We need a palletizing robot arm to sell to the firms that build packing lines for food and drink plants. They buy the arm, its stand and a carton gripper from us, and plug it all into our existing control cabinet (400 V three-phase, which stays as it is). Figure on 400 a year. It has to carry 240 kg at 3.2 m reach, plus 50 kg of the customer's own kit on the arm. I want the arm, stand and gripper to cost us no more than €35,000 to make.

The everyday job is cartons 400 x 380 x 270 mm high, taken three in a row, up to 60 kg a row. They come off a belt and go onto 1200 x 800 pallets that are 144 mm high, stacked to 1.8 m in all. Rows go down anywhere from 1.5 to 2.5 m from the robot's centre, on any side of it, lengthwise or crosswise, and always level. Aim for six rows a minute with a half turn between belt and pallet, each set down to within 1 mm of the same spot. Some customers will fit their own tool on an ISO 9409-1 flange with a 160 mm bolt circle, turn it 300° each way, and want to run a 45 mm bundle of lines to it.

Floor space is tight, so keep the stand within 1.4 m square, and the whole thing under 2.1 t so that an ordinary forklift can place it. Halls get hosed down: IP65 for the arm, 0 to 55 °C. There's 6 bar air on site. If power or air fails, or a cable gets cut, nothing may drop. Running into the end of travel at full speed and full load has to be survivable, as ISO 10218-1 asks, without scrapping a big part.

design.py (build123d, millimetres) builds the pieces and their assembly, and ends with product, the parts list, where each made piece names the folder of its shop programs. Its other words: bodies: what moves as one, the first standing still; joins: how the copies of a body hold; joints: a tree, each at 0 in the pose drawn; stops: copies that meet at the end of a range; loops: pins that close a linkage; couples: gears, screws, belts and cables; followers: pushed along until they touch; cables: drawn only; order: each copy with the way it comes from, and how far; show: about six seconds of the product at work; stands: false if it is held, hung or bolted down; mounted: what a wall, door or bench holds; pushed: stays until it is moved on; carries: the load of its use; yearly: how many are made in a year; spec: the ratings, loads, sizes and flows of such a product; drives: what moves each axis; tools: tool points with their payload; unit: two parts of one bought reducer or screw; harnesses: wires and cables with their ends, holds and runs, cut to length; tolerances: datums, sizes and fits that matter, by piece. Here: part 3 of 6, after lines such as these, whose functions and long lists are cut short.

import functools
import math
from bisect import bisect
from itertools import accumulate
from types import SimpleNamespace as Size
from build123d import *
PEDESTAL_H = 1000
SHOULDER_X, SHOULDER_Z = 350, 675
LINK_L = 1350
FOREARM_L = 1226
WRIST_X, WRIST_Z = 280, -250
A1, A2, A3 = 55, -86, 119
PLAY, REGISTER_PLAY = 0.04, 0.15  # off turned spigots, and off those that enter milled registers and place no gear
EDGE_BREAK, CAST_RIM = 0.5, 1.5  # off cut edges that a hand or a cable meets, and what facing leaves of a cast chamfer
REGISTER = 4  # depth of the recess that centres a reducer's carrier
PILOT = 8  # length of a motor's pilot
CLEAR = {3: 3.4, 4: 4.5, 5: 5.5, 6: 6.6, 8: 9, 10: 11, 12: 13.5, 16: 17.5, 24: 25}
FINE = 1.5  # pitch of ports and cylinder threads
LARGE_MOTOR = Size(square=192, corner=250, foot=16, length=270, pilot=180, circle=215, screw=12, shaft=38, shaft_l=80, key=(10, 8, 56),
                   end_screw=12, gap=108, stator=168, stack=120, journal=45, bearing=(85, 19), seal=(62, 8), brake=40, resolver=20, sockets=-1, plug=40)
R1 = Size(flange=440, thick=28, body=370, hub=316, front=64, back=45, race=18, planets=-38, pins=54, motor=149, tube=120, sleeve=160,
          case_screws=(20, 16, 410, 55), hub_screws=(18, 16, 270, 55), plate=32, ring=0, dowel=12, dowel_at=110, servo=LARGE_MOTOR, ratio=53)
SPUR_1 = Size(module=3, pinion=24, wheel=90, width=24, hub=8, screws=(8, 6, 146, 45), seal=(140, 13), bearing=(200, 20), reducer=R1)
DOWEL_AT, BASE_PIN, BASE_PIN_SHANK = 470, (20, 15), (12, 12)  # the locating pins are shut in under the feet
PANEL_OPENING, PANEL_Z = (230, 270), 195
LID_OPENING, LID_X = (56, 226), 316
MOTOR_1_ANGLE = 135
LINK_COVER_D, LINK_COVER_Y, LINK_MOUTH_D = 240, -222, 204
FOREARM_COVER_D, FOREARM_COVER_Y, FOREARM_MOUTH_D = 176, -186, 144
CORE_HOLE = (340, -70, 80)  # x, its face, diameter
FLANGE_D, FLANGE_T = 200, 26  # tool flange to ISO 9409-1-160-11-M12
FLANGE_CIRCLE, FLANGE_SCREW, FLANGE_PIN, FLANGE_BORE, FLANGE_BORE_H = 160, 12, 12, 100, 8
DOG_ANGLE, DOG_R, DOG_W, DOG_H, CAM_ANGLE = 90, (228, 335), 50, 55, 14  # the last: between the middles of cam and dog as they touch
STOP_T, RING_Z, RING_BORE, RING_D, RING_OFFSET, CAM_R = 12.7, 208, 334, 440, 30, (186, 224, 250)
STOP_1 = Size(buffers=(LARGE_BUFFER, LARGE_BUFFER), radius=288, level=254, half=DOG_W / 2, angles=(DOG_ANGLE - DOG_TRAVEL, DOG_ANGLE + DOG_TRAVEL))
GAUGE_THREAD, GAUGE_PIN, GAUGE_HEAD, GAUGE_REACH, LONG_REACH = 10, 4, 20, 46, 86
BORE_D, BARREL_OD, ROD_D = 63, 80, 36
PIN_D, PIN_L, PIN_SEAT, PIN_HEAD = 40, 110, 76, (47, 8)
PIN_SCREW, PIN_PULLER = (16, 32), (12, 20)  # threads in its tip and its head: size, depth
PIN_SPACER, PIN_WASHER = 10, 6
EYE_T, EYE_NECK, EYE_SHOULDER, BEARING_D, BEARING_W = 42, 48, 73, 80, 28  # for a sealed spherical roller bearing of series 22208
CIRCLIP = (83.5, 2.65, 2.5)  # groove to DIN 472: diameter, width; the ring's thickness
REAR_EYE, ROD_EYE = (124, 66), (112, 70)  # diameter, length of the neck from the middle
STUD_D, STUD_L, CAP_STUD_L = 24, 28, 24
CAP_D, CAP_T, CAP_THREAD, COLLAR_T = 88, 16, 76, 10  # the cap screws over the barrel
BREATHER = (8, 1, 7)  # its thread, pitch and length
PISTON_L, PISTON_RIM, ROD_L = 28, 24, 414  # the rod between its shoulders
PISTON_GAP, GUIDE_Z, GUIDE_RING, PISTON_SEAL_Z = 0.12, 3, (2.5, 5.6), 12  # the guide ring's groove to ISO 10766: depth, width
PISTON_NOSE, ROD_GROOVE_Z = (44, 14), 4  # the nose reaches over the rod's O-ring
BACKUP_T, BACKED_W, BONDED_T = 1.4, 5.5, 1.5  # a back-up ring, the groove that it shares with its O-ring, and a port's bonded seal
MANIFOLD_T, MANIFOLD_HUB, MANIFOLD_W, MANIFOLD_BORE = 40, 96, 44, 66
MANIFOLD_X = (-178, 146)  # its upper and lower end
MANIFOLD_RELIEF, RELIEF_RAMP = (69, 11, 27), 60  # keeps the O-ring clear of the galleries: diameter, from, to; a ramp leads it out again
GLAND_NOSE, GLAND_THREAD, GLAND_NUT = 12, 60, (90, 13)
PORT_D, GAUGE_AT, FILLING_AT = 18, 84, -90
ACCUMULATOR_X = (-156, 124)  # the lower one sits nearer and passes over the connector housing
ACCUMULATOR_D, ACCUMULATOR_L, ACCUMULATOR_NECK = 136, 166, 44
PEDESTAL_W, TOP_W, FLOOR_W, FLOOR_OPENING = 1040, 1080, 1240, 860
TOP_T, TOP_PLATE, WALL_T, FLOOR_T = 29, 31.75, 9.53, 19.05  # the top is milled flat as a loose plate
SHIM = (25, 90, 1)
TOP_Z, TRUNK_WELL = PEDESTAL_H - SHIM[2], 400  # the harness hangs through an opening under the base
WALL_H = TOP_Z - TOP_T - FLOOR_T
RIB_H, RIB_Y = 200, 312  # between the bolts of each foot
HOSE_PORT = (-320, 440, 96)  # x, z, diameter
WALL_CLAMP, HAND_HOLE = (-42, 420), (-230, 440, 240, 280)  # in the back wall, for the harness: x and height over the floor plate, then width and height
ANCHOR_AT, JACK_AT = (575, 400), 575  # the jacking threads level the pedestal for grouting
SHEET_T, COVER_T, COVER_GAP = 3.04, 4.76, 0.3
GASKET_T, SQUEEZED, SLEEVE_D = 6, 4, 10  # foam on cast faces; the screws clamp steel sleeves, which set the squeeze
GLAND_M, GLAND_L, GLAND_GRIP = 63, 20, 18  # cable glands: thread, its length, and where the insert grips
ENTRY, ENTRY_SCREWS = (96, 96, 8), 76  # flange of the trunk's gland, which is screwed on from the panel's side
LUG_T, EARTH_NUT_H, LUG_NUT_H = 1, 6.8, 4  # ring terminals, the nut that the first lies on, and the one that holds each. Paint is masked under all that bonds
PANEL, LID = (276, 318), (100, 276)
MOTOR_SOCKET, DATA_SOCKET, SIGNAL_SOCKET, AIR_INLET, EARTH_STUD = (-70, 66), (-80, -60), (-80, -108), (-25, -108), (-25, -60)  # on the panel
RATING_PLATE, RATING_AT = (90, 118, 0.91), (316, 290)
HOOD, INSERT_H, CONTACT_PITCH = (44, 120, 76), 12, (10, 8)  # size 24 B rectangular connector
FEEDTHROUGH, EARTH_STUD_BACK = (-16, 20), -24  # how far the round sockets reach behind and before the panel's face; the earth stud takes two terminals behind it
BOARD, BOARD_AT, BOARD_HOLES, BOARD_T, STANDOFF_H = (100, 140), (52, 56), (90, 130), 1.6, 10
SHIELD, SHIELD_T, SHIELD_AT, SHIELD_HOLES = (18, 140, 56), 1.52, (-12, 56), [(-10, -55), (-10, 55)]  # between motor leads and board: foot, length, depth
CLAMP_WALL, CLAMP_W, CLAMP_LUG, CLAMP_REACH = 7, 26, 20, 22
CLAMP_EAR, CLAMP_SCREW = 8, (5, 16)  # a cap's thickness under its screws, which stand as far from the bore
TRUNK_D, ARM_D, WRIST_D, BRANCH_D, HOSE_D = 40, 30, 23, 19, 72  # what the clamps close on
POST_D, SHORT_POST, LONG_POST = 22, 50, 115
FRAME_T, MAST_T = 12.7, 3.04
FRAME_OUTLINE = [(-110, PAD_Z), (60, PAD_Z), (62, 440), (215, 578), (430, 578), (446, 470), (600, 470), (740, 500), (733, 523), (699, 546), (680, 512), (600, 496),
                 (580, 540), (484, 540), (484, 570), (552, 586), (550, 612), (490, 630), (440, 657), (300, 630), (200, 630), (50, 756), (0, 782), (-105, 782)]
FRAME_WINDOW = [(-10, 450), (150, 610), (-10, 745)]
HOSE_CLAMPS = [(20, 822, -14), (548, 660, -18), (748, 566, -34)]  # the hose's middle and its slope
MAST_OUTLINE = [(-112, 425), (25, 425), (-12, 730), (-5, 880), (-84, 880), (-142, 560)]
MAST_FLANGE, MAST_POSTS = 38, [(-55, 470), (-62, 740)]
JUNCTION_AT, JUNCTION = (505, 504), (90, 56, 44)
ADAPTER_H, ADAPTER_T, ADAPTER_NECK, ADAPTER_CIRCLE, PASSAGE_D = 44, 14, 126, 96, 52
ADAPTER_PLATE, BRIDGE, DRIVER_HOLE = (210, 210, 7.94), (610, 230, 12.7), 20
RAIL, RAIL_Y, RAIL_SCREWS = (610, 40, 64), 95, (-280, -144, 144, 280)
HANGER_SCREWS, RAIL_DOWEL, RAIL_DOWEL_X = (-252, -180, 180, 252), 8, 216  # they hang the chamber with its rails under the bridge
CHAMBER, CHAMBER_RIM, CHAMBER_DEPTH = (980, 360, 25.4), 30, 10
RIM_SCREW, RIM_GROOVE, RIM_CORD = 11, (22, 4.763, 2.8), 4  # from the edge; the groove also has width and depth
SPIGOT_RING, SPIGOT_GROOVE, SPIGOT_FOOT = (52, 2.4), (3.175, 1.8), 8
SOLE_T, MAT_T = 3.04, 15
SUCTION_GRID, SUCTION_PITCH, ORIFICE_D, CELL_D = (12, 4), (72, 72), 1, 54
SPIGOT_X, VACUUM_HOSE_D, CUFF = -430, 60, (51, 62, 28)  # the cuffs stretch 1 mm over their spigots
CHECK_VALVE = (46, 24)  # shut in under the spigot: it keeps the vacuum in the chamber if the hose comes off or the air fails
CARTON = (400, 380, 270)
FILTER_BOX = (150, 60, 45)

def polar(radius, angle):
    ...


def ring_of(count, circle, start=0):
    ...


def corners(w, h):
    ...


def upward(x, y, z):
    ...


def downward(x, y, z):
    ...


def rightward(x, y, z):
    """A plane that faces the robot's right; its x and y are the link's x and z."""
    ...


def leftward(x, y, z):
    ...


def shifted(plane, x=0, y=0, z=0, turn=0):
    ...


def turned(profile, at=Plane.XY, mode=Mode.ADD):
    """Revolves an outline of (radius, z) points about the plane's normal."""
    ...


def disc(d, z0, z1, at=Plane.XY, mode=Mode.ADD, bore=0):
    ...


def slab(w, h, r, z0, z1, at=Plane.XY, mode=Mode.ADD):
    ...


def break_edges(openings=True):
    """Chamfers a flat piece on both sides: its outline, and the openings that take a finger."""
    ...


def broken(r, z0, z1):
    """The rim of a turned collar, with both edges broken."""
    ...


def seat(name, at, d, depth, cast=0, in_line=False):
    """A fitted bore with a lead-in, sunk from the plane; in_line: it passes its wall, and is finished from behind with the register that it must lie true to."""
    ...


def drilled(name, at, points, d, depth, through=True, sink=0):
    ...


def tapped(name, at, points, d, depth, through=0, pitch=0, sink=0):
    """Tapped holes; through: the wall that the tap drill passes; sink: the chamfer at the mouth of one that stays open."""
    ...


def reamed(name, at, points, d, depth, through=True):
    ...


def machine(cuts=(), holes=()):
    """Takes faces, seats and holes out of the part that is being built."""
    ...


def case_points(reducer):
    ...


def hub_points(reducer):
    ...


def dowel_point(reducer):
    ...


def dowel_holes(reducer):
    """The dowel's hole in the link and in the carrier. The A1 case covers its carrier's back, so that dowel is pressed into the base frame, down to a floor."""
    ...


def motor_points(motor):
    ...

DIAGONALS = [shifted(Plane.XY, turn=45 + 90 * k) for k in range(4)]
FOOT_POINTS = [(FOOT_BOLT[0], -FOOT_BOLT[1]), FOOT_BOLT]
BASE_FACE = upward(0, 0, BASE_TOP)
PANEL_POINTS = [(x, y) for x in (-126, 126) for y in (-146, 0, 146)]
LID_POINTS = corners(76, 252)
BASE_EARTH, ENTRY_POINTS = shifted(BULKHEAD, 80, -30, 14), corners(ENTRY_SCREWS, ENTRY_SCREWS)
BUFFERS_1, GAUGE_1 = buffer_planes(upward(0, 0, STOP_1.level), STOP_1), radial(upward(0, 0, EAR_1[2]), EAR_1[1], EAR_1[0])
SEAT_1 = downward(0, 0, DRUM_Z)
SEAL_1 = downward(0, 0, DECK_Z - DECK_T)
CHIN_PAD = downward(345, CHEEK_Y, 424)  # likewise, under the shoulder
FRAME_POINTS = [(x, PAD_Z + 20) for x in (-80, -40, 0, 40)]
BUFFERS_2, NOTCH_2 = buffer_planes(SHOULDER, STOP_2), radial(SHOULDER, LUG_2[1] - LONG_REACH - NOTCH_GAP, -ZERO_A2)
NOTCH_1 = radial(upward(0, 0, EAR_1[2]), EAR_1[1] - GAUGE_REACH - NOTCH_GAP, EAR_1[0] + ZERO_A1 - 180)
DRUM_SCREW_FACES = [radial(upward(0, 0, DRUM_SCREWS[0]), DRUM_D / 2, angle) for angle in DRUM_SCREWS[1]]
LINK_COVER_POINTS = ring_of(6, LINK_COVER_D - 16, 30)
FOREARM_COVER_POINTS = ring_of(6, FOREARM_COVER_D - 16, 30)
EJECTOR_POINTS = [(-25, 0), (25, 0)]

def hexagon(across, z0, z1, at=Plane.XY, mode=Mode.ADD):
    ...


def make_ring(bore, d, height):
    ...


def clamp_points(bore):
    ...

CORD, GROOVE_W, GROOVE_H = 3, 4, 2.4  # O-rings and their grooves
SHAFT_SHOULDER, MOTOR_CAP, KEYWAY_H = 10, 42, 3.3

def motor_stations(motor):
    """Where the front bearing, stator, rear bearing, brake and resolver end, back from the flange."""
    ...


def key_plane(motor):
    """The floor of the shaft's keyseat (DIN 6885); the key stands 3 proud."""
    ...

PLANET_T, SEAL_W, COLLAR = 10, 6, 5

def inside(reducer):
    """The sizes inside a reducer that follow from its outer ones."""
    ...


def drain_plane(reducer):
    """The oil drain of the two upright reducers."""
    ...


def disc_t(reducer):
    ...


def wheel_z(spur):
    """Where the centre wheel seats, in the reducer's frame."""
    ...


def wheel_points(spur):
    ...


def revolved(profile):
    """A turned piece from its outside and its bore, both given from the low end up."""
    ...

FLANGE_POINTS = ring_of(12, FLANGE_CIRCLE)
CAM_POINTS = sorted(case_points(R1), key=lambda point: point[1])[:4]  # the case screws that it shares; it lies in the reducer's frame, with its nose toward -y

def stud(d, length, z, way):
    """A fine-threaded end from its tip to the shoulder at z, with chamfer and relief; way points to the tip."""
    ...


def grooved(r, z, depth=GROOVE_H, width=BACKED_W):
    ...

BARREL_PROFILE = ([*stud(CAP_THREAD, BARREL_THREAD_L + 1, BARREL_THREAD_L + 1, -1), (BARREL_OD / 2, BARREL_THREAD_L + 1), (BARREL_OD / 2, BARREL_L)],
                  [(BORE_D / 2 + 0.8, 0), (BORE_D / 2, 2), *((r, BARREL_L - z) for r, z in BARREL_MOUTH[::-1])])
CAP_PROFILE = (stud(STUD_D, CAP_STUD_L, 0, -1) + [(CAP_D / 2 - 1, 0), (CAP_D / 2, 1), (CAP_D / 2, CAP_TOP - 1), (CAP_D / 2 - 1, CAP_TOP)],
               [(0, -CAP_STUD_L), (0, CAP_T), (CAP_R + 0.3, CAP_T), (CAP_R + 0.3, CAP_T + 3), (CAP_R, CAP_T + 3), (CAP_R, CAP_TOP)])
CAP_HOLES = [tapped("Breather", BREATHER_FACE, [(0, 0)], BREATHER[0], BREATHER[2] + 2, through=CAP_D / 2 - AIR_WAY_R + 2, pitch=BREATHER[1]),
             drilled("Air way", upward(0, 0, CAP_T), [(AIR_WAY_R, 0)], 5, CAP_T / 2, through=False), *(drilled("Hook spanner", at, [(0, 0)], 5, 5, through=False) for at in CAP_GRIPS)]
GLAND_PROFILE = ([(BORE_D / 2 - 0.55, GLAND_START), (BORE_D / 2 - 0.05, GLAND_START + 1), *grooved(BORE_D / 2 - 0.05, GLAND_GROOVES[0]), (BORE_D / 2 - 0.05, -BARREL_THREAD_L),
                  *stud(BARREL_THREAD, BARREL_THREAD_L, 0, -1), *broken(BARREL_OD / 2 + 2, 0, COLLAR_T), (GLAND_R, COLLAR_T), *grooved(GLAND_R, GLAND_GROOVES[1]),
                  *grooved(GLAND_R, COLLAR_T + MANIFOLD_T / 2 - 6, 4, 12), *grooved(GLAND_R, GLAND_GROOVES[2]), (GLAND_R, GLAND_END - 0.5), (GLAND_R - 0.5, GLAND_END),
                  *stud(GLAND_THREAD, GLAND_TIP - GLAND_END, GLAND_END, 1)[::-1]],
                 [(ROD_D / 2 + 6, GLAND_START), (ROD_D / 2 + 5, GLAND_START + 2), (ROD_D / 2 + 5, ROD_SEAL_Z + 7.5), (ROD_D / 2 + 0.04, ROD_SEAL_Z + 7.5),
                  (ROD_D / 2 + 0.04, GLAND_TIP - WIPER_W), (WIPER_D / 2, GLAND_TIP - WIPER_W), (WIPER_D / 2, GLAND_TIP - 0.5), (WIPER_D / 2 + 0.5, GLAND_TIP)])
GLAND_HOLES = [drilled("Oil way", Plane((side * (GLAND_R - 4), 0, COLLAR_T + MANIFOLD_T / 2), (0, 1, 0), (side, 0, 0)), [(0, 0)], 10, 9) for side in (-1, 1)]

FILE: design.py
GLAND_HOLES += [drilled("Hook spanner", Plane((0, side * (BARREL_OD / 2 + 2), COLLAR_T / 2), (1, 0, 0), (0, side, 0)), [(0, 0)], 5, 5, through=False) for side in (-1, 1)]
PISTON_HOLES = [drilled("Pin spanner", downward(0, 0, 0), ring_of(4, 42), 8, 7, through=False)]
PISTON_TIP, PISTON_R = PISTON_L + PISTON_NOSE[1], BORE_D / 2 - PISTON_GAP
PISTON_PROFILE = ([(BORE_D / 2 - 1, 0), (PISTON_R, 1), *grooved(PISTON_R, GUIDE_Z, GUIDE_RING[0] - PISTON_GAP, GUIDE_RING[1]),
                   *grooved(PISTON_R, PISTON_SEAL_Z, 5 - PISTON_GAP, 8), (PISTON_R, PISTON_RIM - 1), (BORE_D / 2 - 1, PISTON_RIM),
                   (PISTON_NOSE[0] / 2, PISTON_RIM), (PISTON_NOSE[0] / 2, PISTON_TIP - 1), (PISTON_NOSE[0] / 2 - 1, PISTON_TIP)],
                  [(STUD_D / 2, 0), (STUD_D / 2, PISTON_L), ((ROD_D + PLAY) / 2, PISTON_L), ((ROD_D + PLAY) / 2, PISTON_TIP - 2.5), (ROD_D / 2 + 1, PISTON_TIP)])
ROD_PROFILE = (stud(STUD_D, STUD_L, 0, -1) + [(ROD_D / 2 - 0.5, 0), (ROD_D / 2, 1), *grooved(ROD_D / 2, ROD_GROOVE_Z), (ROD_D / 2, ROD_L - 4), (ROD_D / 2 - 1.2, ROD_L)]
               + stud(STUD_D, STUD_L, ROD_L, 1)[::-1], [])
PIN_R = (PIN_D - PLAY / 2) / 2  # g6: it slides through seat and bearing, and its screw clamps the bearing's inner ring
PIN_PROFILE = ([(PIN_R - 1, -PIN_L), (PIN_R, 2 - PIN_L), (PIN_R, 0), (PIN_HEAD[0] / 2, 0), (PIN_HEAD[0] / 2, PIN_HEAD[1] - 1.5), (PIN_HEAD[0] / 2 - 1.5, PIN_HEAD[1])], [])
PIN_HOLES = [tapped("Clamp screw", downward(0, 0, -PIN_L), [(0, 0)], *PIN_SCREW), tapped("Puller", upward(0, 0, PIN_HEAD[1]), [(0, 0)], *PIN_PULLER)]
SPACER_PROFILE = ([(PIN_HEAD[0] / 2, 0), (PIN_HEAD[0] / 2, PIN_SPACER)], [(PIN_D / 2 + 0.6, 0), (PIN_D / 2 + 0.1, 0.5), (PIN_D / 2 + 0.1, PIN_SPACER)])


def make_cylinder_barrel():
    with BuildPart() as barrel:
        revolved(BARREL_PROFILE)
    return barrel.part


def make_cylinder_cap():
    with BuildPart() as cap:
        revolved(CAP_PROFILE)
        machine(holes=CAP_HOLES)
    return cap.part


def make_cylinder_gland():
    with BuildPart() as gland:
        revolved(GLAND_PROFILE)
        machine(holes=GLAND_HOLES)
    return gland.part


def make_piston():
    with BuildPart() as piston:
        revolved(PISTON_PROFILE)
        machine(holes=PISTON_HOLES)
    return piston.part


def make_piston_rod():
    with BuildPart() as rod:
        revolved(ROD_PROFILE)
    return rod.part


def make_pivot_pin():
    with BuildPart() as pin:
        revolved(PIN_PROFILE)
        machine(holes=PIN_HOLES)
    return pin.part


def make_pivot_spacer():
    with BuildPart() as spacer:
        revolved(SPACER_PROFILE)
    return spacer.part


def eye_outline(size):
    d, neck = size
    with BuildSketch() as outline:
        Circle(d / 2)
        Rectangle(neck, EYE_NECK, align=(Align.MIN, Align.CENTER))
        fillet(outline.vertices().filter_by(lambda v: 0 < v.X < neck - 1), 10)
    return outline.sketch


def eye_features(size):
    wall = size[1] - BEARING_D / 2 + 6
    return ([seat("Bearing seat", upward(0, 0, EYE_T / 2), BEARING_D, (EYE_T + BEARING_W) / 2, EYE_SHOULDER)],
            [tapped("Stud thread", Plane((size[1], 0, 0), (0, 1, 0), (1, 0, 0)), [(0, 0)], STUD_D, wall, through=wall, pitch=FINE)])


def make_eye(size):
    with BuildPart() as eye:
        extrude(eye_outline(size), EYE_T / 2, both=True)
        disc(EYE_SHOULDER, -EYE_T, EYE_T, mode=Mode.SUBTRACT)
        disc(CIRCLIP[0], BEARING_W / 2, BEARING_W / 2 + CIRCLIP[1], mode=Mode.SUBTRACT)
        machine(*eye_features(size))
    return eye.part


def make_rear_eye():
    return make_eye(REAR_EYE)


def make_rod_eye():
    return make_eye(ROD_EYE)


MANIFOLD_CUTS = [seat("Gland bore", downward(0, 0, 0), MANIFOLD_BORE, MANIFOLD_T + 1)]
MANIFOLD_ENDS = [Plane((x, 0, MANIFOLD_T / 2), (0, 1, 0), (x, 0, 0)) for x in MANIFOLD_X]
ACCUMULATOR_POINTS, GAUGE_FACE = [(x, 0) for x in ACCUMULATOR_X], upward(GAUGE_AT, 0, MANIFOLD_T)
FILLING_FACE = rightward(FILLING_AT, -MANIFOLD_W / 2, MANIFOLD_T / 2)
MANIFOLD_HOLES = [*(tapped("Gallery", at, [(0, 0)], PORT_D, 15, through=abs(at.origin.X) - MANIFOLD_BORE / 2 + 3, pitch=FINE) for at in MANIFOLD_ENDS),
                  tapped("Filling port", FILLING_FACE, [(0, 0)], PORT_D, 15, through=20, pitch=FINE),
                  tapped("Accumulator ports", downward(0, 0, 0), ACCUMULATOR_POINTS, 18, 15, through=18, pitch=FINE),
                  tapped("Gauge port", GAUGE_FACE, [(0, 0)], 12, 15, through=18, pitch=FINE)]


def manifold_outline():
    with BuildSketch() as outline:
        Circle(MANIFOLD_HUB / 2)
        with Locations((sum(MANIFOLD_X) / 2, 0)):
            Rectangle(MANIFOLD_X[1] - MANIFOLD_X[0], MANIFOLD_W)
        fillet(outline.vertices().filter_by(lambda v: abs(v.X) < MANIFOLD_HUB), 20)
        fillet(outline.vertices().filter_by(lambda v: abs(v.X) > MANIFOLD_HUB), 2)
    return outline.sketch


def make_manifold():
    d, near, far = MANIFOLD_RELIEF
    with BuildPart() as manifold:
        extrude(manifold_outline(), MANIFOLD_T)
        break_edges()
        turned([(d / 2 - 3, near), (d / 2, near), (d / 2, far), (d / 2 - 3, far + 3 * math.tan(math.radians(RELIEF_RAMP)))], mode=Mode.SUBTRACT)
        machine(MANIFOLD_CUTS, MANIFOLD_HOLES)
    return manifold.part


def make_backup_ring(d):
    return make_ring(d - 2 * GROOVE_H, d, BACKUP_T)


def make_accumulator():
    with BuildPart() as accumulator:
        for wall, mode in ((0, Mode.ADD), (9, Mode.SUBTRACT)):
            with BuildSketch(Plane.XZ):
                with Locations((0, ACCUMULATOR_NECK + ACCUMULATOR_L / 2)):
                    RectangleRounded(ACCUMULATOR_D - 2 * wall, ACCUMULATOR_L - 2 * wall, 56 - wall)
                split(bisect_by=Plane.YZ)
            revolve(mode=mode)
        r = ACCUMULATOR_D / 2
        turned([(r - 1, -6), (r + 1, -2), (r + 1, 2), (r - 1, 6)], upward(0, 0, ACCUMULATOR_NECK + ACCUMULATOR_L / 2))  # the seam of its two shells
        disc(18, -14, 0)
        hexagon(32, 0, 18)
        disc(30, 18, ACCUMULATOR_NECK + 4)
        hexagon(24, ACCUMULATOR_NECK + ACCUMULATOR_L - 2, ACCUMULATOR_NECK + ACCUMULATOR_L + 10)
        disc(10, -14, ACCUMULATOR_NECK + 12, mode=Mode.SUBTRACT)
    return accumulator.part


def make_pressure_gauge():
    with BuildPart() as gauge:
        disc(12, -12, 0)
        hexagon(19, 0, 12)
        turned([(0, 12), (25, 12), (25, 36), (22, 36), (22, 34), (0, 34)])
    return gauge.part


def make_filling_valve():
    with BuildPart() as valve:
        turned([(0, -12), (PORT_D / 2, -12), (PORT_D / 2, 8), (7, 8), (7, 12), (10, 12), (10, 27), (9, 28), (0, 28)])
        hexagon(24, 0, 8)
    return valve.part


def make_guide_ring():
    with BuildPart() as ring:
        disc(BORE_D - PLAY, 0, GUIDE_RING[1] - 0.1, bore=BORE_D - 2 * GUIDE_RING[0])
        slab(10, 2, 0, 0, GUIDE_RING[1], upward(BORE_D / 2, 0, 0), Mode.SUBTRACT)
    return ring.part


def make_breather():
    d, _, length = BREATHER
    with BuildPart() as breather:
        turned([(0, -length), (d / 2, -length), (d / 2, 6), (9, 6), (9, 18), (7, 20), (0, 20)])
        hexagon(13, 0, 5)
        disc(4.5, -length, 10, mode=Mode.SUBTRACT)
    return breather.part


def make_gland_nut():
    with BuildPart() as nut:
        disc(GLAND_NUT[0], 0, GLAND_NUT[1], bore=GLAND_THREAD)
        with PolarLocations(GLAND_NUT[0] / 2, 4):
            Box(6, 7, 40, mode=Mode.SUBTRACT)
    return nut.part


def make_circlip():
    with BuildPart() as clip:
        disc(CIRCLIP[0], 0, CIRCLIP[2], bore=EYE_SHOULDER)
        slab(20, 14, 0, 0, 3, upward(BEARING_D / 2, 0, 0), Mode.SUBTRACT)
    return clip.part


def make_pivot_bearing(outer):
    """Its rollers and seals are drawn as one with the outer ring"""
    return make_ring(PIN_HEAD[0] + 2.1, BEARING_D, BEARING_W) if outer else make_ring(PIN_D, PIN_HEAD[0] + 2, BEARING_W)


# ================================================================ pedestal
BOLT_POINTS = [tuple(at.from_local_coords(point))[:2] for at in DIAGONALS for point in FOOT_POINTS]
PIN_POINTS = [polar(DOWEL_AT, 45), polar(DOWEL_AT, 225)]
TOP_HOLES = [tapped("Foot bolts", upward(0, 0, TOP_T), BOLT_POINTS, 24, TOP_T, through=TOP_T), reamed("Locating pins", upward(0, 0, TOP_T), PIN_POINTS, BASE_PIN_SHANK[0], TOP_T)]
FLOOR_HOLES = [tapped("Jacking screws", upward(0, 0, FLOOR_T), corners(2 * JACK_AT, 2 * JACK_AT), 16, FLOOR_T, through=FLOOR_T, sink=EDGE_BREAK)]
WALL_CLAMP_FACE = downward(*WALL_CLAMP, 0)

BACK_HOLES = [tapped("Harness clamp", WALL_CLAMP_FACE, [(0, 0)], 8, WALL_T, through=WALL_T)]
INNER_W = PEDESTAL_W - 2 * WALL_T


def make_pedestal_top():
    with BuildPart() as top:
        with BuildSketch():
            RectangleRounded(TOP_W, TOP_W, 20)
            Circle(TRUNK_WELL / 2, mode=Mode.SUBTRACT)
        extrude(amount=TOP_T)
        break_edges()
        machine(holes=TOP_HOLES)
    return top.part


def make_floor_plate():
    with BuildPart() as plate:
        with BuildSketch():
            RectangleRounded(FLOOR_W, FLOOR_W, 30)
            RectangleRounded(FLOOR_OPENING, FLOOR_OPENING, 60, mode=Mode.SUBTRACT)
            with Locations(corners(2 * ANCHOR_AT[0], 2 * ANCHOR_AT[1]) + corners(2 * ANCHOR_AT[1], 2 * ANCHOR_AT[0])):
                Circle(CLEAR[24] / 2, mode=Mode.SUBTRACT)
        extrude(amount=FLOOR_T)
        break_edges()
        machine(holes=FLOOR_HOLES)
    return plate.part


def make_pedestal_wall(port=False, hand_hole=False):
    """Four walls stand round like a pinwheel, each with one end against the next one's side."""
    with BuildPart() as wall:
        with BuildSketch():
            with Locations((-WALL_T / 2, WALL_H / 2)):
                Rectangle(PEDESTAL_W - WALL_T, WALL_H)
            if port:
                with Locations((HOSE_PORT[0], HOSE_PORT[1] - FLOOR_T)):
                    Circle(HOSE_PORT[2] / 2, mode=Mode.SUBTRACT)
            if hand_hole:
                with Locations(HAND_HOLE[:2]):
                    RectangleRounded(*HAND_HOLE[2:], 60, mode=Mode.SUBTRACT)
        extrude(amount=WALL_T)
        break_edges()
    return wall.part


def make_pedestal_front():
    return make_pedestal_wall(port=True)


def make_pedestal_back():
    blank = make_pedestal_wall(hand_hole=True)
    with BuildPart() as wall:
        add(blank)
        machine(holes=BACK_HOLES)
    return wall.part


def make_hose_grommet():
    r = HOSE_PORT[2] / 2
    with BuildPart() as grommet:
        turned([(32, -5), (r, -5), (r + 4, 0), (r, 0), (r, WALL_T), (r + 8, WALL_T), (r + 6, WALL_T + 4), (32, WALL_T + 4)])
    return grommet.part


def make_pedestal_rib():
    with BuildPart() as rib:
        with BuildSketch() as outline:
            Rectangle(INNER_W, RIB_H, align=(Align.CENTER, Align.MAX))
            chamfer(outline.vertices().group_by(Axis.Y)[-1], 20)
        extrude(amount=WALL_T)
    return rib.part


# ================================================================ connector housing
MOTOR_SOCKET_POINTS = [(MOTOR_SOCKET[0] + x, MOTOR_SOCKET[1] + y) for x, y in corners(32, 130)]  # size 24 B bulkhead housing
BOARD_POINTS = [(BOARD_AT[0] + x, BOARD_AT[1] + y) for x, y in corners(*BOARD_HOLES)]
SHIELD_POINTS = [(SHIELD_AT[0] + x, SHIELD_AT[1] + y) for x, y in SHIELD_HOLES]
FEEDTHROUGHS = {"data": (DATA_SOCKET, 20), "signal": (SIGNAL_SOCKET, 16), "air": (AIR_INLET, 20), "earth": (EARTH_STUD, 8)}


def make_connector_panel():
    with BuildPart() as panel:
        with BuildSketch():
            RectangleRounded(*PANEL, 8)
            with Locations(MOTOR_SOCKET):
                RectangleRounded(36, 112, 3, mode=Mode.SUBTRACT)
            for points, d in ((PANEL_POINTS, CLEAR[6]), (MOTOR_SOCKET_POINTS + SHIELD_POINTS, CLEAR[4]), (BOARD_POINTS, CLEAR[3]), *(([at], d + 0.4) for at, d in FEEDTHROUGHS.values())):
                with Locations(points):
                    Circle(d / 2, mode=Mode.SUBTRACT)
        extrude(amount=SHEET_T)
        break_edges(openings=False)
    return panel.part


def make_board_shield():
    foot, length, depth = SHIELD
    with BuildPart() as shield:
        with BuildSketch(rightward(0, 0, 2 * SHIELD_T)):
            Circle(2 * SHIELD_T)
            Circle(SHIELD_T, mode=Mode.SUBTRACT)
            Rectangle(foot, foot, align=(Align.MIN, Align.MAX), mode=Mode.INTERSECT)
            with Locations((SHIELD_T, 0)):
                Rectangle(SHIELD_T, depth, align=Align.MIN)
            with Locations((0, -SHIELD_T)):
                Rectangle(foot, SHIELD_T, align=Align.MAX)
        extrude(amount=length / 2, both=True)
        with Locations(SHIELD_HOLES):
            Cylinder(CLEAR[4] / 2, 2 * SHIELD_T, mode=Mode.SUBTRACT)
    return shield.part


def make_plate(size, points, thickness, opening=None):
    with BuildPart() as plate:
        with BuildSketch():
            RectangleRounded(*size, 8)
            with Locations(points):
                Circle((SLEEVE_D if opening else CLEAR[6]) / 2, mode=Mode.SUBTRACT)
            if opening:
                RectangleRounded(*opening, 12, mode=Mode.SUBTRACT)
        extrude(amount=thickness)
    return plate.part


def make_housing_lid():
    return make_plate(LID, LID_POINTS, SHEET_T)


def make_lid_gasket():
    return make_plate(LID, LID_POINTS, GASKET_T, LID_OPENING)


def make_panel_gasket():
    return make_plate(PANEL, PANEL_POINTS, GASKET_T, PANEL_OPENING)


def make_rating_plate():
    with BuildPart() as plate:
        slab(*RATING_PLATE[:2], 4, 0, RATING_PLATE[2])
    return plate.part


def make_resolver_board():
    with BuildPart() as board:
        with BuildSketch():
            Rectangle(*BOARD)
            with Locations(corners(*BOARD_HOLES)):
                Circle(1.6, mode=Mode.SUBTRACT)
        extrude(amount=BOARD_T)
    return board.part


def make_nut(d, across, height):
    with BuildPart() as nut:
        hexagon(across, 0, height)
        disc(d, 0, height, mode=Mode.SUBTRACT)
    return nut.part


def make_motor_socket():
    with BuildPart() as socket:
        slab(HOOD[0], HOOD[1] + 22, 4, 0, 5)
        slab(HOOD[0], HOOD[1], 4, 5, 28)
        slab(34, 110, 3, -INSERT_H, 0)
        with Locations(corners(32, 130)):
            Cylinder(CLEAR[4] / 2, 10, mode=Mode.SUBTRACT)
    return socket.part


HOOD_GLAND = Plane((0, -66, 82), (1, 0, 0), (0, *polar(1, 145)))


def make_motor_plug():
    with BuildPart() as hood:
        slab(HOOD[0], HOOD[1], 4, 0, HOOD[2])
        fillet(hood.edges().group_by(Axis.Z)[-1], 3.5)
        disc(36, -50, 0, HOOD_GLAND)
        hexagon(41, -10, -2, HOOD_GLAND)
        for side in (-1, 1):  # the locking levers, shut
            slab(HOOD[0] + 8, 34, 3, 2, 14, upward(0, side * (HOOD[1] / 2 - 9), 0))
    return hood.part


def make_feedthrough(d, back=FEEDTHROUGH[0]):
    """A panel socket or bulkhead union: collar outside, thread through the panel."""
    with BuildPart() as socket:
        disc(d, back, FEEDTHROUGH[1])
        hexagon(d + 5, 0, 5)
    return socket.part


# ================================================================ covers, hose frame and holders
def make_cover(d, points, port=0):
    """A cover with a port is made of two halves, which close round the harness"""
    with BuildPart() as cover:
        with BuildSketch():
            Circle(d / 2)
            with Locations(points):
                Circle(CLEAR[6] / 2, mode=Mode.SUBTRACT)
            if port:
                Circle(port / 2, mode=Mode.SUBTRACT)
                with Locations((0, COVER_GAP / 2)):
                    Rectangle(2 * d, d, align=(Align.CENTER, Align.MIN), mode=Mode.INTERSECT)
        extrude(amount=COVER_T)
    return cover.part


def make_link_arm_cover():
    return make_cover(LINK_COVER_D, LINK_COVER_POINTS, GLAND_M + 0.5)


def make_forearm_cover():
    return make_cover(FOREARM_COVER_D, FOREARM_COVER_POINTS)


def make_harness_gland(bore):
    """Its insert has a hole for each cable; they are drawn as one"""
    with BuildPart() as gland:
        turned([(0, -GLAND_L), (GLAND_M / 2, -GLAND_L), (GLAND_M / 2, 8), (30, 8), (30, 22), (24, 28), (0, 28)])
        hexagon(75, 0, 8)
        turned([(0, -GLAND_L), (28, -GLAND_L), (bore / 2, 8), (bore / 2, 28), (0, 28)], mode=Mode.SUBTRACT)
    return gland.part


def make_trunk_gland():
    """Two halves close round the laid cables, whose screens lie bare in a conductive insert. The halves are drawn as one, and so are the holes"""
    with BuildPart() as gland:
        slab(*ENTRY[:2], 8, 0, ENTRY[2])
        turned([(0, ENTRY[2]), (36, ENTRY[2]), (36, 24), (32, 28), (0, 28)])
        turned([(0, 0), (28, 0), (TRUNK_D / 2, ENTRY[2]), (TRUNK_D / 2, 28), (0, 28)], mode=Mode.SUBTRACT)
        machine(holes=[drilled("Screws", upward(0, 0, ENTRY[2]), ENTRY_POINTS, CLEAR[6], ENTRY[2])])
    return gland.part


def make_core_plug():
    r = CORE_HOLE[2] / 2 + 0.045
    with BuildPart() as plug:
        turned([(0, -10), (r, -10), (r, 0), (r - 1.5, 0), (r - 1.5, -8.5), (0, -8.5)])
    return plug.part


def post_profile(length):
    return [(POST_D / 2 - 0.5, 0), (POST_D / 2, 0.5), (POST_D / 2, length - 0.5), (POST_D / 2 - 0.5, length)], [(5, 0), (5, length)]


def make_post(length):
    with BuildPart() as post:
        revolved(post_profile(length))
    return post.part


def make_short_post():
    return make_post(SHORT_POST)


def make_long_post():
    return make_post(LONG_POST)


HOSE_LUGS = [shifted(shifted(Plane.XY, x, y, FRAME_T, slope + 90), -HOSE_D / 2 - CLAMP_REACH) for x, y, slope in HOSE_CLAMPS]
JUNCTION_POINTS = [(JUNCTION_AT[0] + x, JUNCTION_AT[1]) for x in (-25, 25)]
FRAME_HOLES = [tapped("Clamp and mast screws", upward(0, 0, FRAME_T), [tuple(at.origin)[:2] for at in HOSE_LUGS] + MAST_POSTS, 8, FRAME_T, through=FRAME_T),
               tapped("Junction screws", upward(0, 0, FRAME_T), JUNCTION_POINTS, 6, FRAME_T, through=FRAME_T)]


def make_hose_frame():
    with BuildPart() as frame:
        with BuildSketch() as outline:
            Polygon(*FRAME_OUTLINE, align=None)
            Polygon(*FRAME_WINDOW, align=None, mode=Mode.SUBTRACT)
            fillet(outline.vertices(), 8)
            with Locations(FRAME_POINTS):
                Circle(CLEAR[10] / 2, mode=Mode.SUBTRACT)
        extrude(amount=FRAME_T)
        break_edges()
        machine(holes=FRAME_HOLES)
    return frame.part


MAST_RADIUS = 4
MAST_EDGES = [(MAST_OUTLINE[1], MAST_OUTLINE[2]), (MAST_OUTLINE[4], MAST_OUTLINE[5])]  # these carry flanges, folded toward the frame


def make_hose_guard():
    with BuildPart() as guard:
        with BuildSketch():
            Polygon(*MAST_OUTLINE, align=None)
            with Locations(MAST_POSTS):
                Circle(CLEAR[8] / 2, mode=Mode.SUBTRACT)
        extrude(amount=MAST_T)
        bends = [Vector(end) - Vector(start) for start, end in MAST_EDGES]
        chamfer([edge for edge in guard.edges().filter_by(GeomType.LINE).filter_by(Plane.XY) if all((edge % 0).cross(along).length > 1 for along in bends)], EDGE_BREAK)
        for (_, end), along in zip(MAST_EDGES, bends):
            across = Plane((*end, -MAST_RADIUS), along.cross(Vector(0, 0, 1)), -along)
            with BuildSketch(across):
                Circle(MAST_RADIUS + MAST_T)
                Circle(MAST_RADIUS, mode=Mode.SUBTRACT)
                Rectangle(20, 20, align=Align.MIN, mode=Mode.INTERSECT)
            extrude(amount=along.length)
            with BuildPart() as flange:
                with Locations(shifted(across, MAST_RADIUS)):
                    Box(MAST_T, MAST_FLANGE, along.length, align=(Align.MIN, Align.MAX, Align.MIN))
                chamfer([edge for edge in flange.edges() if edge.length > 2 * MAST_T and edge.center().Z < -2 * MAST_RADIUS], EDGE_BREAK)
    return guard.part


def make_block_unit(length, width, height, spigot=0):
    """A junction block or the ejector: two screws pass through it, and its ports are in its ends."""
    with BuildPart() as block:
        slab(length, width, 5, 0, height)
        with Locations(EJECTOR_POINTS):
            Cylinder(CLEAR[6] / 2, 2 * height, mode=Mode.SUBTRACT)
        if spigot:
            disc(spigot, 0, 30, Plane((length / 2, 0, height / 2), (0, 1, 0), (1, 0, 0)), bore=spigot - 6)
    return block.part


# ================================================================ gripper
ADAPTER_PROFILE = ([(ADAPTER_NECK / 2 - 1, -ADAPTER_H), (ADAPTER_NECK / 2, 1 - ADAPTER_H), (ADAPTER_NECK / 2, -ADAPTER_T - 3), (ADAPTER_NECK / 2 + 3, -ADAPTER_T),
                    (FLANGE_D / 2 - 7, -ADAPTER_T), (FLANGE_D / 2 - 5, 2 - ADAPTER_T), (FLANGE_D / 2 - 5, 0), ((FLANGE_BORE - REGISTER_PLAY) / 2, 0),
                    ((FLANGE_BORE - REGISTER_PLAY) / 2, 5), (FLANGE_BORE / 2 - 1, 6)], [(PASSAGE_D / 2, -ADAPTER_H), (PASSAGE_D / 2, 6)])
ADAPTER_POINTS, TOOL_POINTS = ring_of(6, ADAPTER_CIRCLE), FLANGE_POINTS[1:]
ADAPTER_HOLES = [drilled("Tool screws", Plane.XY, TOOL_POINTS, CLEAR[FLANGE_SCREW], ADAPTER_T), reamed("Tool dowel", Plane.XY, FLANGE_POINTS[:1], FLANGE_PIN, ADAPTER_T),
                 tapped("Bridge screws", downward(0, 0, -ADAPTER_H), ADAPTER_POINTS, 12, 28)]
RAIL_POINTS = [(x, y) for x in RAIL_SCREWS for y in (-RAIL_Y, RAIL_Y)]
HANGER_POINTS, RAIL_DOWEL_POINTS = [(x, y) for x in HANGER_SCREWS for y in (-RAIL_Y, RAIL_Y)], [(RAIL_DOWEL_X, RAIL_Y), (-RAIL_DOWEL_X, -RAIL_Y)]
CELLS = [(x, y) for x, y, _ in (at.position for at in GridLocations(*SUCTION_PITCH, *SUCTION_GRID)) if abs(abs(x) - CARTON[0] / 2) > CELL_D / 2]  # none lies over a joint of the row
SOLE_HOLES = [drilled("Restrictors", upward(0, 0, SOLE_T), CELLS, ORIFICE_D, SOLE_T)]
BRIDGE_HOLES = [drilled("Rail dowels", upward(0, 0, BRIDGE[2]), RAIL_DOWEL_POINTS, RAIL_DOWEL + 0.5, BRIDGE[2])]
POCKET = (CHAMBER[0] - 2 * CHAMBER_RIM, CHAMBER[1] - 2 * CHAMBER_RIM)
ISLAND_D, SUCTION_D = 30, 44
ISLANDS = RAIL_POINTS + [(0, -RAIL_Y), (0, RAIL_Y)] + [(k * SUCTION_PITCH[0], 0) for k in range(-5, 6, 2)]  # they bear the sole against the vacuum, between its orifices
SOLE_POINTS = [(x, side * (CHAMBER[1] / 2 - RIM_SCREW)) for x in (-432, -216, 0, 216, 432) for side in (-1, 1)] + corners(CHAMBER[0] - 2 * RIM_SCREW, 140)
SWITCH_AT, RELIEF_AT, VACUUM_GAUGE_AT = (186, 0), (-345, -110), (215, -138)
RELIEF_PORT, RELEASE_SOCKET = 24, leftward(0, 28, 140)
SPIGOT_POINTS = [(SPIGOT_X + x, y) for x, y in ring_of(4, 76, 45)]
CHAMBER_TOP = upward(0, 0, CHAMBER[2])
CHAMBER_HOLES = [tapped("Rail screws", CHAMBER_TOP, RAIL_POINTS, 8, 17), tapped("Spigot screws", CHAMBER_TOP, SPIGOT_POINTS, 6, 9.5),
                 tapped("Sole screws", downward(0, 0, 0), SOLE_POINTS, 6, 16)]
ROOF_T = CHAMBER[2] - CHAMBER_DEPTH
CHAMBER_PORTS = [tapped("Ports", CHAMBER_TOP, points, d, ROOF_T, through=ROOF_T, pitch=FINE) for points, d in (([SWITCH_AT, VACUUM_GAUGE_AT], 12), ([RELIEF_AT], RELIEF_PORT))]


def make_gripper_adapter():
    with BuildPart() as adapter:
        revolved(ADAPTER_PROFILE)
        machine(holes=ADAPTER_HOLES)
    return adapter.part


def make_adapter_plate():
    with BuildPart() as plate:
        with BuildSketch():
            RectangleRounded(*ADAPTER_PLATE[:2], 10)
            for points, d in (([(0, 0)], PASSAGE_D), (ADAPTER_POINTS, CLEAR[12]), (TOOL_POINTS, DRIVER_HOLE)):
                with Locations(points):
                    Circle(d / 2, mode=Mode.SUBTRACT)
        extrude(amount=ADAPTER_PLATE[2])
    return plate.part


def make_gripper_bridge():
    """The tool screws and their driver pass right through it, and so do the heads of the rail screws."""
    with BuildPart() as bridge:
        with BuildSketch():
            RectangleRounded(*BRIDGE[:2], 10)
            Circle(PASSAGE_D / 2, mode=Mode.SUBTRACT)
            with Locations((-185, 0), (185, 0)):
                RectangleRounded(170, 110, 25, mode=Mode.SUBTRACT)
            for points, d in ((ADAPTER_POINTS, CLEAR[12]), (HANGER_POINTS, CLEAR[8]), (TOOL_POINTS + RAIL_POINTS, DRIVER_HOLE)):
                with Locations(points):
                    Circle(d / 2, mode=Mode.SUBTRACT)
        extrude(amount=BRIDGE[2])
        break_edges()
        machine(holes=BRIDGE_HOLES)
    return bridge.part


RAIL_HALF = [(RAIL[1] / 2, 0), (RAIL[1] / 2, 9), (8, 12), (8, RAIL[2] - 12), (RAIL[1] / 2, RAIL[2] - 9), (RAIL[1] / 2, RAIL[2])]
RAIL_SECTION = RAIL_HALF + [(-y, z) for y, z in RAIL_HALF[::-1]]
RAIL_HOLES = [drilled("Rail screws", upward(0, 0, RAIL[2]), [(x, 0) for x in RAIL_SCREWS], CLEAR[8], RAIL[2]),
              tapped("Hanger screws", upward(0, 0, RAIL[2]), [(x, 0) for x in HANGER_SCREWS], 8, 21),
              reamed("Rail dowel", upward(0, 0, RAIL[2]), [(RAIL_DOWEL_X, 0)], RAIL_DOWEL, 12, through=False)]


def make_gripper_rail():
    with BuildPart() as rail:
        with BuildSketch(Plane.YZ):
            Polygon(*RAIL_SECTION, align=None)
        extrude(amount=RAIL[0] / 2, both=True)
        chamfer(rail.edges().filter_by(Plane.YZ), EDGE_BREAK)
        machine(holes=RAIL_HOLES)
    return rail.part


def chamber_outline():
    with BuildSketch() as outline:
        RectangleRounded(*CHAMBER[:2], 10)
    return outline.sketch


def chamber_pocket():
    with BuildSketch() as pocket:
        RectangleRounded(*POCKET, 12)
        with Locations(ISLANDS):
            Circle(ISLAND_D / 2, mode=Mode.SUBTRACT)
    return pocket.sketch


def rim_band(width):
    """A band along the rim's groove."""
    with BuildSketch() as band:
        for grow, mode in ((width, Mode.ADD), (-width, Mode.SUBTRACT)):
            RectangleRounded(*(size - 2 * RIM_GROOVE[0] + grow for size in CHAMBER[:2]), 20 + grow / 2, mode=mode)
    return band.sketch


def make_rim_cord():
    with BuildPart() as cord:
        extrude(rim_band(RIM_CORD), RIM_CORD)
    return cord.part


def make_vacuum_chamber():
    with BuildPart() as chamber:
        extrude(chamber_outline(), CHAMBER[2])
        break_edges()
        extrude(chamber_pocket(), CHAMBER_DEPTH, mode=Mode.SUBTRACT)
        extrude(rim_band(RIM_GROOVE[1]), RIM_GROOVE[2], mode=Mode.SUBTRACT)
        mouth = shifted(CHAMBER_TOP, SPIGOT_X)
        disc(SUCTION_D, -CHAMBER[2], 0, mouth, Mode.SUBTRACT)
        disc(sum(SPIGOT_RING) + SPIGOT_GROOVE[0], -SPIGOT_GROOVE[1], 0, mouth, Mode.SUBTRACT, sum(SPIGOT_RING) - SPIGOT_GROOVE[0])
        machine(holes=CHAMBER_HOLES + CHAMBER_PORTS)
    return chamber.part


def make_gripper_sole():
    with BuildPart() as sole:
        with BuildSketch():
            add(chamber_outline())
            with Locations(SOLE_POINTS):
                Circle(CLEAR[6] / 2, mode=Mode.SUBTRACT)
        extrude(amount=SOLE_T)
        break_edges()
        machine(holes=SOLE_HOLES)
    return sole.part


def make_suction_mat():
    with BuildPart() as mat:
        with BuildSketch():
            add(chamber_outline())
            for points, d in ((CELLS, CELL_D), (SOLE_POINTS, 12)):
                with Locations(points):
                    Circle(d / 2, mode=Mode.SUBTRACT)
        extrude(amount=MAT_T)
    return mat.part


SPIGOT_PROFILE = ([*broken(46, 0, SPIGOT_FOOT), (26, SPIGOT_FOOT), (26, 42), (25, 45)],
                  [(CHECK_VALVE[0] / 2 + 0.5, 0), (CHECK_VALVE[0] / 2, 0.5), (CHECK_VALVE[0] / 2, CHECK_VALVE[1] + 0.3), (SUCTION_D / 2 - 1, CHECK_VALVE[1] + 0.3),
                   (SUCTION_D / 2 - 1, 45 - EDGE_BREAK), (SUCTION_D / 2 - 1 + EDGE_BREAK, 45)])
SPIGOT_HOLES = [drilled("Screws", upward(0, 0, SPIGOT_FOOT), ring_of(4, 76, 45), CLEAR[6], SPIGOT_FOOT)]


def make_hose_spigot():
    with BuildPart() as spigot:
        revolved(SPIGOT_PROFILE)
        machine(holes=SPIGOT_HOLES)
    return spigot.part


def make_check_valve():
    """Its disc is drawn lifted, as one with its bridge; spring and O-ring are left out"""
    (d, length), bore = CHECK_VALVE, 28
    with BuildPart() as valve:
        turned([(bore / 2, 0), (d / 2 - 0.05, 0), (d / 2 - 0.05, length), (d / 2 - 3, length), (d / 2 - 3, 6), (bore / 2, 6)])
        turned([(0, 13), (bore / 2 + 1, 13), (bore / 2 + 1, 15), (3, 17), (3, length - 3), (0, length - 3)])
        slab(d - 4, 8, 0, length - 3, length)
    return valve.part


def make_hose_clip():
    bore = CUFF[1] - 1.6  # it squeezes the hose's cuff
    with BuildPart() as clip:
        disc(bore + 1.6, 0, 12, bore=bore)
        slab(10, 22, 2, 0, 12, upward(bore / 2 + 5.2, 0, 0))
    return clip.part


def make_vacuum_switch():
    with BuildPart() as switch:
        disc(12, -10, 0)
        hexagon(17, 0, 8)
        slab(30, 20, 4, 8, 34)
    return switch.part


def make_carton_row():
    with BuildPart() as carton:
        for k in (-1, 0, 1):
            slab(*CARTON[:2], 6, -CARTON[2], 0, upward(k * CARTON[0], 0, 0))
    return carton.part


def make_relief_valve():
    with BuildPart() as valve:
        turned([(0, -14), (RELIEF_PORT / 2, -14), (RELIEF_PORT / 2, FILTER_BOX[2]), (34, FILTER_BOX[2]), (34, 88), (22, 100), (22, 180), (16, 188), (0, 188)])
        hexagon(46, 100, 114)
        slab(20, 20, 3, -10, 0, RELEASE_SOCKET)
    return valve.part


def make_relief_filter():
    """The valve's hollow stem passes through one end, and holds it down."""
    with BuildPart() as box:
        slab(*FILTER_BOX[:2], 6, 0, FILTER_BOX[2], upward(22 - FILTER_BOX[0] / 2, 0, 0))
        chamfer(box.edges().group_by(Axis.Z)[-1], 2)
        disc(RELIEF_PORT, 0, FILTER_BOX[2], mode=Mode.SUBTRACT)
    return box.part


def make_vacuum_gauge():
    with BuildPart() as gauge:
        disc(12, -10, 0)
        hexagon(14, 0, 30)
        disc(63, -14, 14, rightward(0, 0, 56))
    return gauge.part


# ================================================================ where each copy stands, and the order of assembly
BASE = Pos(0, 0, PEDESTAL_H)
COLUMN = BASE * Rot(0, 0, 180 - A1)
LINK = COLUMN * Pos(SHOULDER_X, 0, SHOULDER_Z) * Rot(0, A2, 0)
FOREARM = LINK * Pos(LINK_L, 0, 0) * Rot(0, A3, 0)
SWING = FOREARM * Pos(FOREARM_L, 0, 0) * Rot(0, -A2 - A3, 0)
TOOL = SWING * Pos(WRIST_X, 0, WRIST_Z) * Rot(0, 0, A1 - 180)
PLACES, BODIES, JOINS = {}, {"base": []}, []


def spot(at, *point):
    return [round(v, 3) for v in (at * Pos(*point or (0, 0, 0))).position]


def way(at, *direction):
    return [round(v, 6) for v in (at * Pos(*direction or (0, 0, 1))).position - at.position]


def fit(name, body, *places):
    """Notes copies of a piece on a body, and gives their names."""
    known = PLACES.setdefault(name, [])
    names = [f"{name}-{len(known) + k + 1}" for k in range(len(places))]
    known.extend(places)
    BODIES.setdefault(body, []).extend(names)
    return names


def placed(name, piece):
    return [at * piece for at in PLACES[name]]


def put(names, at, travel):
    """A step of the order: the copies come down the z of that frame."""
    return {"put": names, "from": way(at), "travel": travel}


def on(name, body, at, travel=60, points=((0, 0),), z=0):
    """Fits copies at points of a face, and gives the step that puts them there."""
    return put(fit(name, body, *(at * Pos(x, y, z) for x, y in points)), at, travel)


def joined(step, other, how):
    JOINS.extend([name, other, how] for name in step["put"])
    return step


def group(name, steps, at, travel):
    return [{"group": name, "steps": steps}, put([f"@{name}"], at, travel)]


OVER = Rot(180, 0, 0)


def reducer_steps(axis, reducer, case_at, carrier_face, case_body, carrier_body, spur=None):
    """The reducer goes into its casting with its seals, and is screwed down."""
    s = inside(reducer)
    carrier_at = carrier_face * Pos(0, 0, reducer.front - REGISTER) * OVER
    unit = (fit(f"{axis} reducer case", case_body, case_at)
            + fit(f"{axis} main bearing", case_body, case_at * Pos(0, 0, s.rear), case_at * Pos(0, 0, s.nose - SEAL_W - reducer.race))
            + fit(f"{axis} output seal", case_body, case_at * Pos(0, 0, s.nose - SEAL_W + 1))
            + fit(f"{axis} reducer carrier", carrier_body, carrier_at)
            + fit(f"{axis} cycloid disc", carrier_body, carrier_at * Pos(0, 0, s.discs), carrier_at * Pos(0, 0, s.discs + disc_t(reducer)) * Rot(0, 0, 120))
            + fit(f"{axis} crankshaft", carrier_body, *(carrier_at * Pos(x, y) for x, y in ring_of(3, s.cranks, 60))))
    steps = [{"put": unit}]
    if spur:
        gear_at = case_at * Rot(0, 0, MESH_ANGLE[axis] + 180 / spur.wheel)
        wheel_at = gear_at * Pos(0, 0, wheel_z(spur)) * OVER
        unit += fit(f"{axis} centre gear", f"{axis} centre", gear_at) + fit(f"{axis} centre bearing", case_body, case_at * Pos(0, 0, wheel_z(spur)))
        steps += [on(f"{axis} centre wheel", f"{axis} centre", wheel_at), on(f"{axis} wheel screw", f"{axis} centre", wheel_at, 60, wheel_points(spur), spur.hub + spur.width),
                  on(f"{axis} tube O-ring", carrier_body, carrier_at, 30, z=reducer.front - COLLAR - 4 - GROOVE_W / 2),
                  put(fit("A1 cable tube" if axis == "A1" else "A6 hollow shaft", carrier_body, carrier_face * Pos(0, 0, -REGISTER)), carrier_at, 220),
                  on("Oil plug", case_body, case_at * drain_plane(reducer).location, 20)]
    steps += [put(fit(f"{axis} case O-ring", case_body, case_at * Pos(0, 0, -6 - GROOVE_W / 2)), case_at * OVER, 160)]
    if dowel_holes(reducer).carrier == reducer.dowel:
        steps += [joined(on(f"{axis} dowel", carrier_body, carrier_at, 40, dowel_point(reducer), reducer.front - 1.5 * reducer.dowel), f"{axis} reducer carrier-1", "press")]
    points = [point for point in case_points(reducer) if point not in CAM_POINTS]
    return [*group(f"{axis} reducer", steps, case_at, 220), on(f"{axis} case screw", case_body, case_at, 70, points, reducer.thick)]


def carrier_screws(axis, reducer, carrier_face, body):
    return on(f"{axis} carrier screw", body, carrier_face * Pos(0, 0, -REGISTER - reducer.plate) * OVER, 230, hub_points(reducer), reducer.ring)


def motor_steps(axis, reducer, face, turn, body, spur=None):
    """The motor takes its key and gear on the bench, the shaft screw with thread lock, and is screwed to its face; turn sets where its sockets stand."""
    motor, rotor = reducer.servo, f"{axis} rotor"
    size = "Large" if motor is LARGE_MOTOR else "Small"
    at = MOTORS[axis] = face * Rot(0, 0, turn) * OVER
    shaft = face * Rot(0, 0, 180 if axis == "A1" else -90) * OVER  # a pinion's first tooth points to its wheel
    front, stator, rear, brake, resolver = (at * Pos(0, 0, z) for z in motor_stations(motor))
    steps = [{"put": fit(f"{size} motor housing", body, at) + fit(f"{size} motor stator", body, stator) + fit(f"{size} motor bearing", body, front, rear)
              + fit(f"{size} motor brake", body, brake) + fit(f"{size} motor resolver", body, resolver) + fit(f"{size} motor rotor", rotor, shaft)
              + fit(f"{size} motor seal", body, at * Pos(0, 0, PILOT) * OVER)},
             on(f"{size} motor O-ring", body, at, 100, z=2 + GROOVE_W / 2), on(f"{size} key", rotor, shaft * key_plane(motor).location, 20)]
    HOUSINGS[axis] = steps[0]["put"][0]
    if spur:
        steps += [on(f"{axis} pinion", rotor, shaft, 90, z=SHAFT_SHOULDER), on(f"{axis} pinion washer", rotor, shaft, 20, z=motor.shaft_l + 1),
                  on(f"{size} shaft screw", rotor, shaft, z=motor.shaft_l + 1 + motor.end_screw / 2)]
    else:
        steps += [on(f"{axis} input gear", rotor, shaft, 100), on(f"{size} shaft screw", rotor, shaft, z=motor.shaft_l + PLANET_T)]
    return [*group(f"{axis} motor", steps, face, 130), on(f"{size} motor screw", body, face, 290, motor_points(motor), motor.foot)]


def buffer_steps(frame, planes, stop, body):
    """Each buffer comes bonded to its foot."""
    seats = [(f"{buffer.name} buffer", frame * at.location) for buffer, at in zip(stop.buffers, planes)]
    steps = [put(fit(name, body, at) + fit(f"{name} foot", body, at), at, 30) for name, at in seats]
    JOINS.extend([*step["put"], "glue"] for step in steps)
    return steps


def gauge_step(body, at, names=("Zeroing cartridge", "Gauge pin"), reach=GAUGE_REACH):
    return put([copy for name in names for copy in fit(name, body, at)], at, reach + 4)


def notch_step(body, at, piece):
    return joined(on("Notch pin", body, at, 20), f"{piece}-1", "press")


def clamp_steps(hold, kind, body, at, turn, post=0, screw=None, path=None):
    """A clamp's saddle on a boss or a post. Its cap is noted for when the harness is laid."""
    lug = at * Pos(0, 0, post) * Rot(0, 0, turn)
    steps = [on("Short post" if post == SHORT_POST else "Long post", body, at, 20)] if post else []
    steps += [on(f"{kind} clamp", body, lug, 20), on(screw or {0: "Clamp screw", SHORT_POST: "Short post screw", LONG_POST: "Long post screw"}[post], body, lug, post + 40, z=CLAMP_LUG)]
    bore = CLAMP_BORES[kind]
    cap, screws = on(f"{kind} clamp cap", body, lug, 30), on("Clamp cap screw", body, lug, 30, clamp_points(bore), CLAMP_LUG / 2 + CLAMP_EAR)
    if path:
        *steps, cap, screws = ({"put": step["put"], "path": path} for step in (*steps, cap, screws))
    CAP_STEPS.extend([cap, screws])
    HOLDS[hold] = {"by": cap["put"][0], "after": screws["put"][-1], "at": spot(lug, bore / 2 + CLAMP_REACH, 0, CLAMP_LUG / 2), "along": way(lug, 0, 1, 0)}
    return steps


def cuff_steps(body, at, spigot):
    """An end of the vacuum hose is pushed over a spigot, and a clip draws it tight."""
    cuff = joined(on("Hose cuff", body, at, 40), spigot, "press")
    return [cuff, joined(on("Hose clip", body, at, 40, z=8), cuff["put"][0], "clamp")]


def gland_step(hold, name, body, at):
    """A split gland closes round the laid harness, and is noted as a hold of it."""
    HOLDS[hold] = {"by": f"{name}-1", "after": f"{name}-1", "at": spot(at, 0, 0, GLAND_GRIP), "along": way(at)}
    return on(name, body, at, 30)


MOTORS, HOUSINGS, HOLDS, CAP_STEPS = {}, {}, {}, []
MESH_ANGLE = {"A1": -MOTOR_1_ANGLE, "A6": -90}  # where the pinion stands, in the reducer's frame
CLAMP_BORES = {"Trunk": TRUNK_D, "Arm": ARM_D, "Wrist": WRIST_D, "Branch": BRANCH_D, "Hose": HOSE_D}

# ---------------------------------------------------------------- pedestal, arc welded; the 8 mm fillet seams are not drawn
WALLS = [Rot(0, 0, 90 * k) * rightward(0, WALL_T - PEDESTAL_W / 2, FLOOR_T).location for k in range(4)]
WALL_NAMES = [fit(f"Pedestal {side}", "base", at)[0] for side, at in zip(("front", "wall", "back", "wall"), WALLS)]
THROUGH_HAND_HOLE = [way(WALLS[2], *move) for move in ((0, 0, -100), (HAND_HOLE[0] - WALL_CLAMP[0], 0, 0), (0, 0, 300))]
PEDESTAL_STEPS = [
    {"put": fit("Pedestal top", "base", Pos(0, 0, TOP_Z - TOP_T))},
    joined(put(fit("Pedestal rib", "base", *(rightward(0, y + WALL_T / 2, TOP_Z - TOP_T).location for y in (-RIB_Y, RIB_Y))), OVER, 50), "Pedestal top-1", "weld"),
    *(joined(put([name], at, 50), "Pedestal top-1", "weld") for name, at in zip(WALL_NAMES, WALLS)),
    put(fit("Floor plate", "base", Pos(0, 0, 0)), OVER, 50), on("Hose grommet", "base", WALLS[0], 30, [(HOSE_PORT[0], HOSE_PORT[1] - FLOOR_T)]),
    *(joined(on(name, "base", BASE * at.location, 40, [(DOWEL_AT, 0)], -SHIM[2]), "Pedestal top-1", "press")
      for name, at in zip(("Locating pin", "Diamond pin"), DIAGONALS[::2])), on("Foot shim", "base", BASE, 20, BOLT_POINTS, -SHIM[2]),
    *clamp_steps("wall", "Trunk", "base", WALLS[2] * WALL_CLAMP_FACE.location, 0, SHORT_POST, "Wall post screw", THROUGH_HAND_HOLE)]
JOINS += [[name, other, "weld"] for k, name in enumerate(WALL_NAMES) for other in (WALL_NAMES[k - 1], "Floor plate-1")]
JOINS += [[rib, wall, "weld"] for rib in PEDESTAL_STEPS[1]["put"] for wall in WALL_NAMES[1::2]]

# ---------------------------------------------------------------- base and column
RING = BASE * Pos(0, 0, RING_Z) * Rot(0, 0, DOG_ANGLE)
BASE_STEPS = [
    {"put": fit("Base frame", "base", BASE)},
    joined(on("A1 dowel", "base", BASE * BASE_FACE.location, 40, dowel_point(R1), -REGISTER - dowel_holes(R1).depth), "Base frame-1", "press"),
    *buffer_steps(BASE, BUFFERS_1, STOP_1, "base"), gauge_step("base", BASE * GAUGE_1.location),
    *group("trailing stop", [{"put": fit("Trailing ring", "trailing stop", RING)},
                             joined(on("Stop dog", "trailing stop", RING, 20, z=STOP_T + DOG_H / 2), "Trailing ring-1", "weld")], BASE, 200)]

FOOT_STEPS = [
    {"put": fit("Rotating column", "column", COLUMN)},
    joined(put(fit("A1 tube seal", "column", COLUMN * SEAL_1.location * OVER), OVER, 130), "Rotating column-1", "press"),
    *clamp_steps("chin", "Arm", "column", COLUMN * CHIN_PAD.location, 0),
    *reducer_steps("A1", R1, COLUMN * SEAT_1.location, BASE * BASE_FACE.location, "column", "base", SPUR_1),
    on("Stop cam", "column", COLUMN * SEAT_1.location, 40, z=R1.thick), on("Cam screw", "column", COLUMN * SEAT_1.location, 80, CAM_POINTS, R1.thick + STOP_T),
    notch_step("column", COLUMN * NOTCH_1.location, "Rotating column"), notch_step("column", COLUMN * NOTCH_2.location, "Rotating column"),
    *(on("Cover screw", "column", COLUMN * at.location, 20) for at in DRUM_SCREW_FACES),
    *group("base frame", BASE_STEPS, OVER, 200), carrier_screws("A1", R1, BASE * BASE_FACE.location, "base"),
    on("Earth screw", "base", BASE * BASE_EARTH.location, 30, z=LUG_T)]
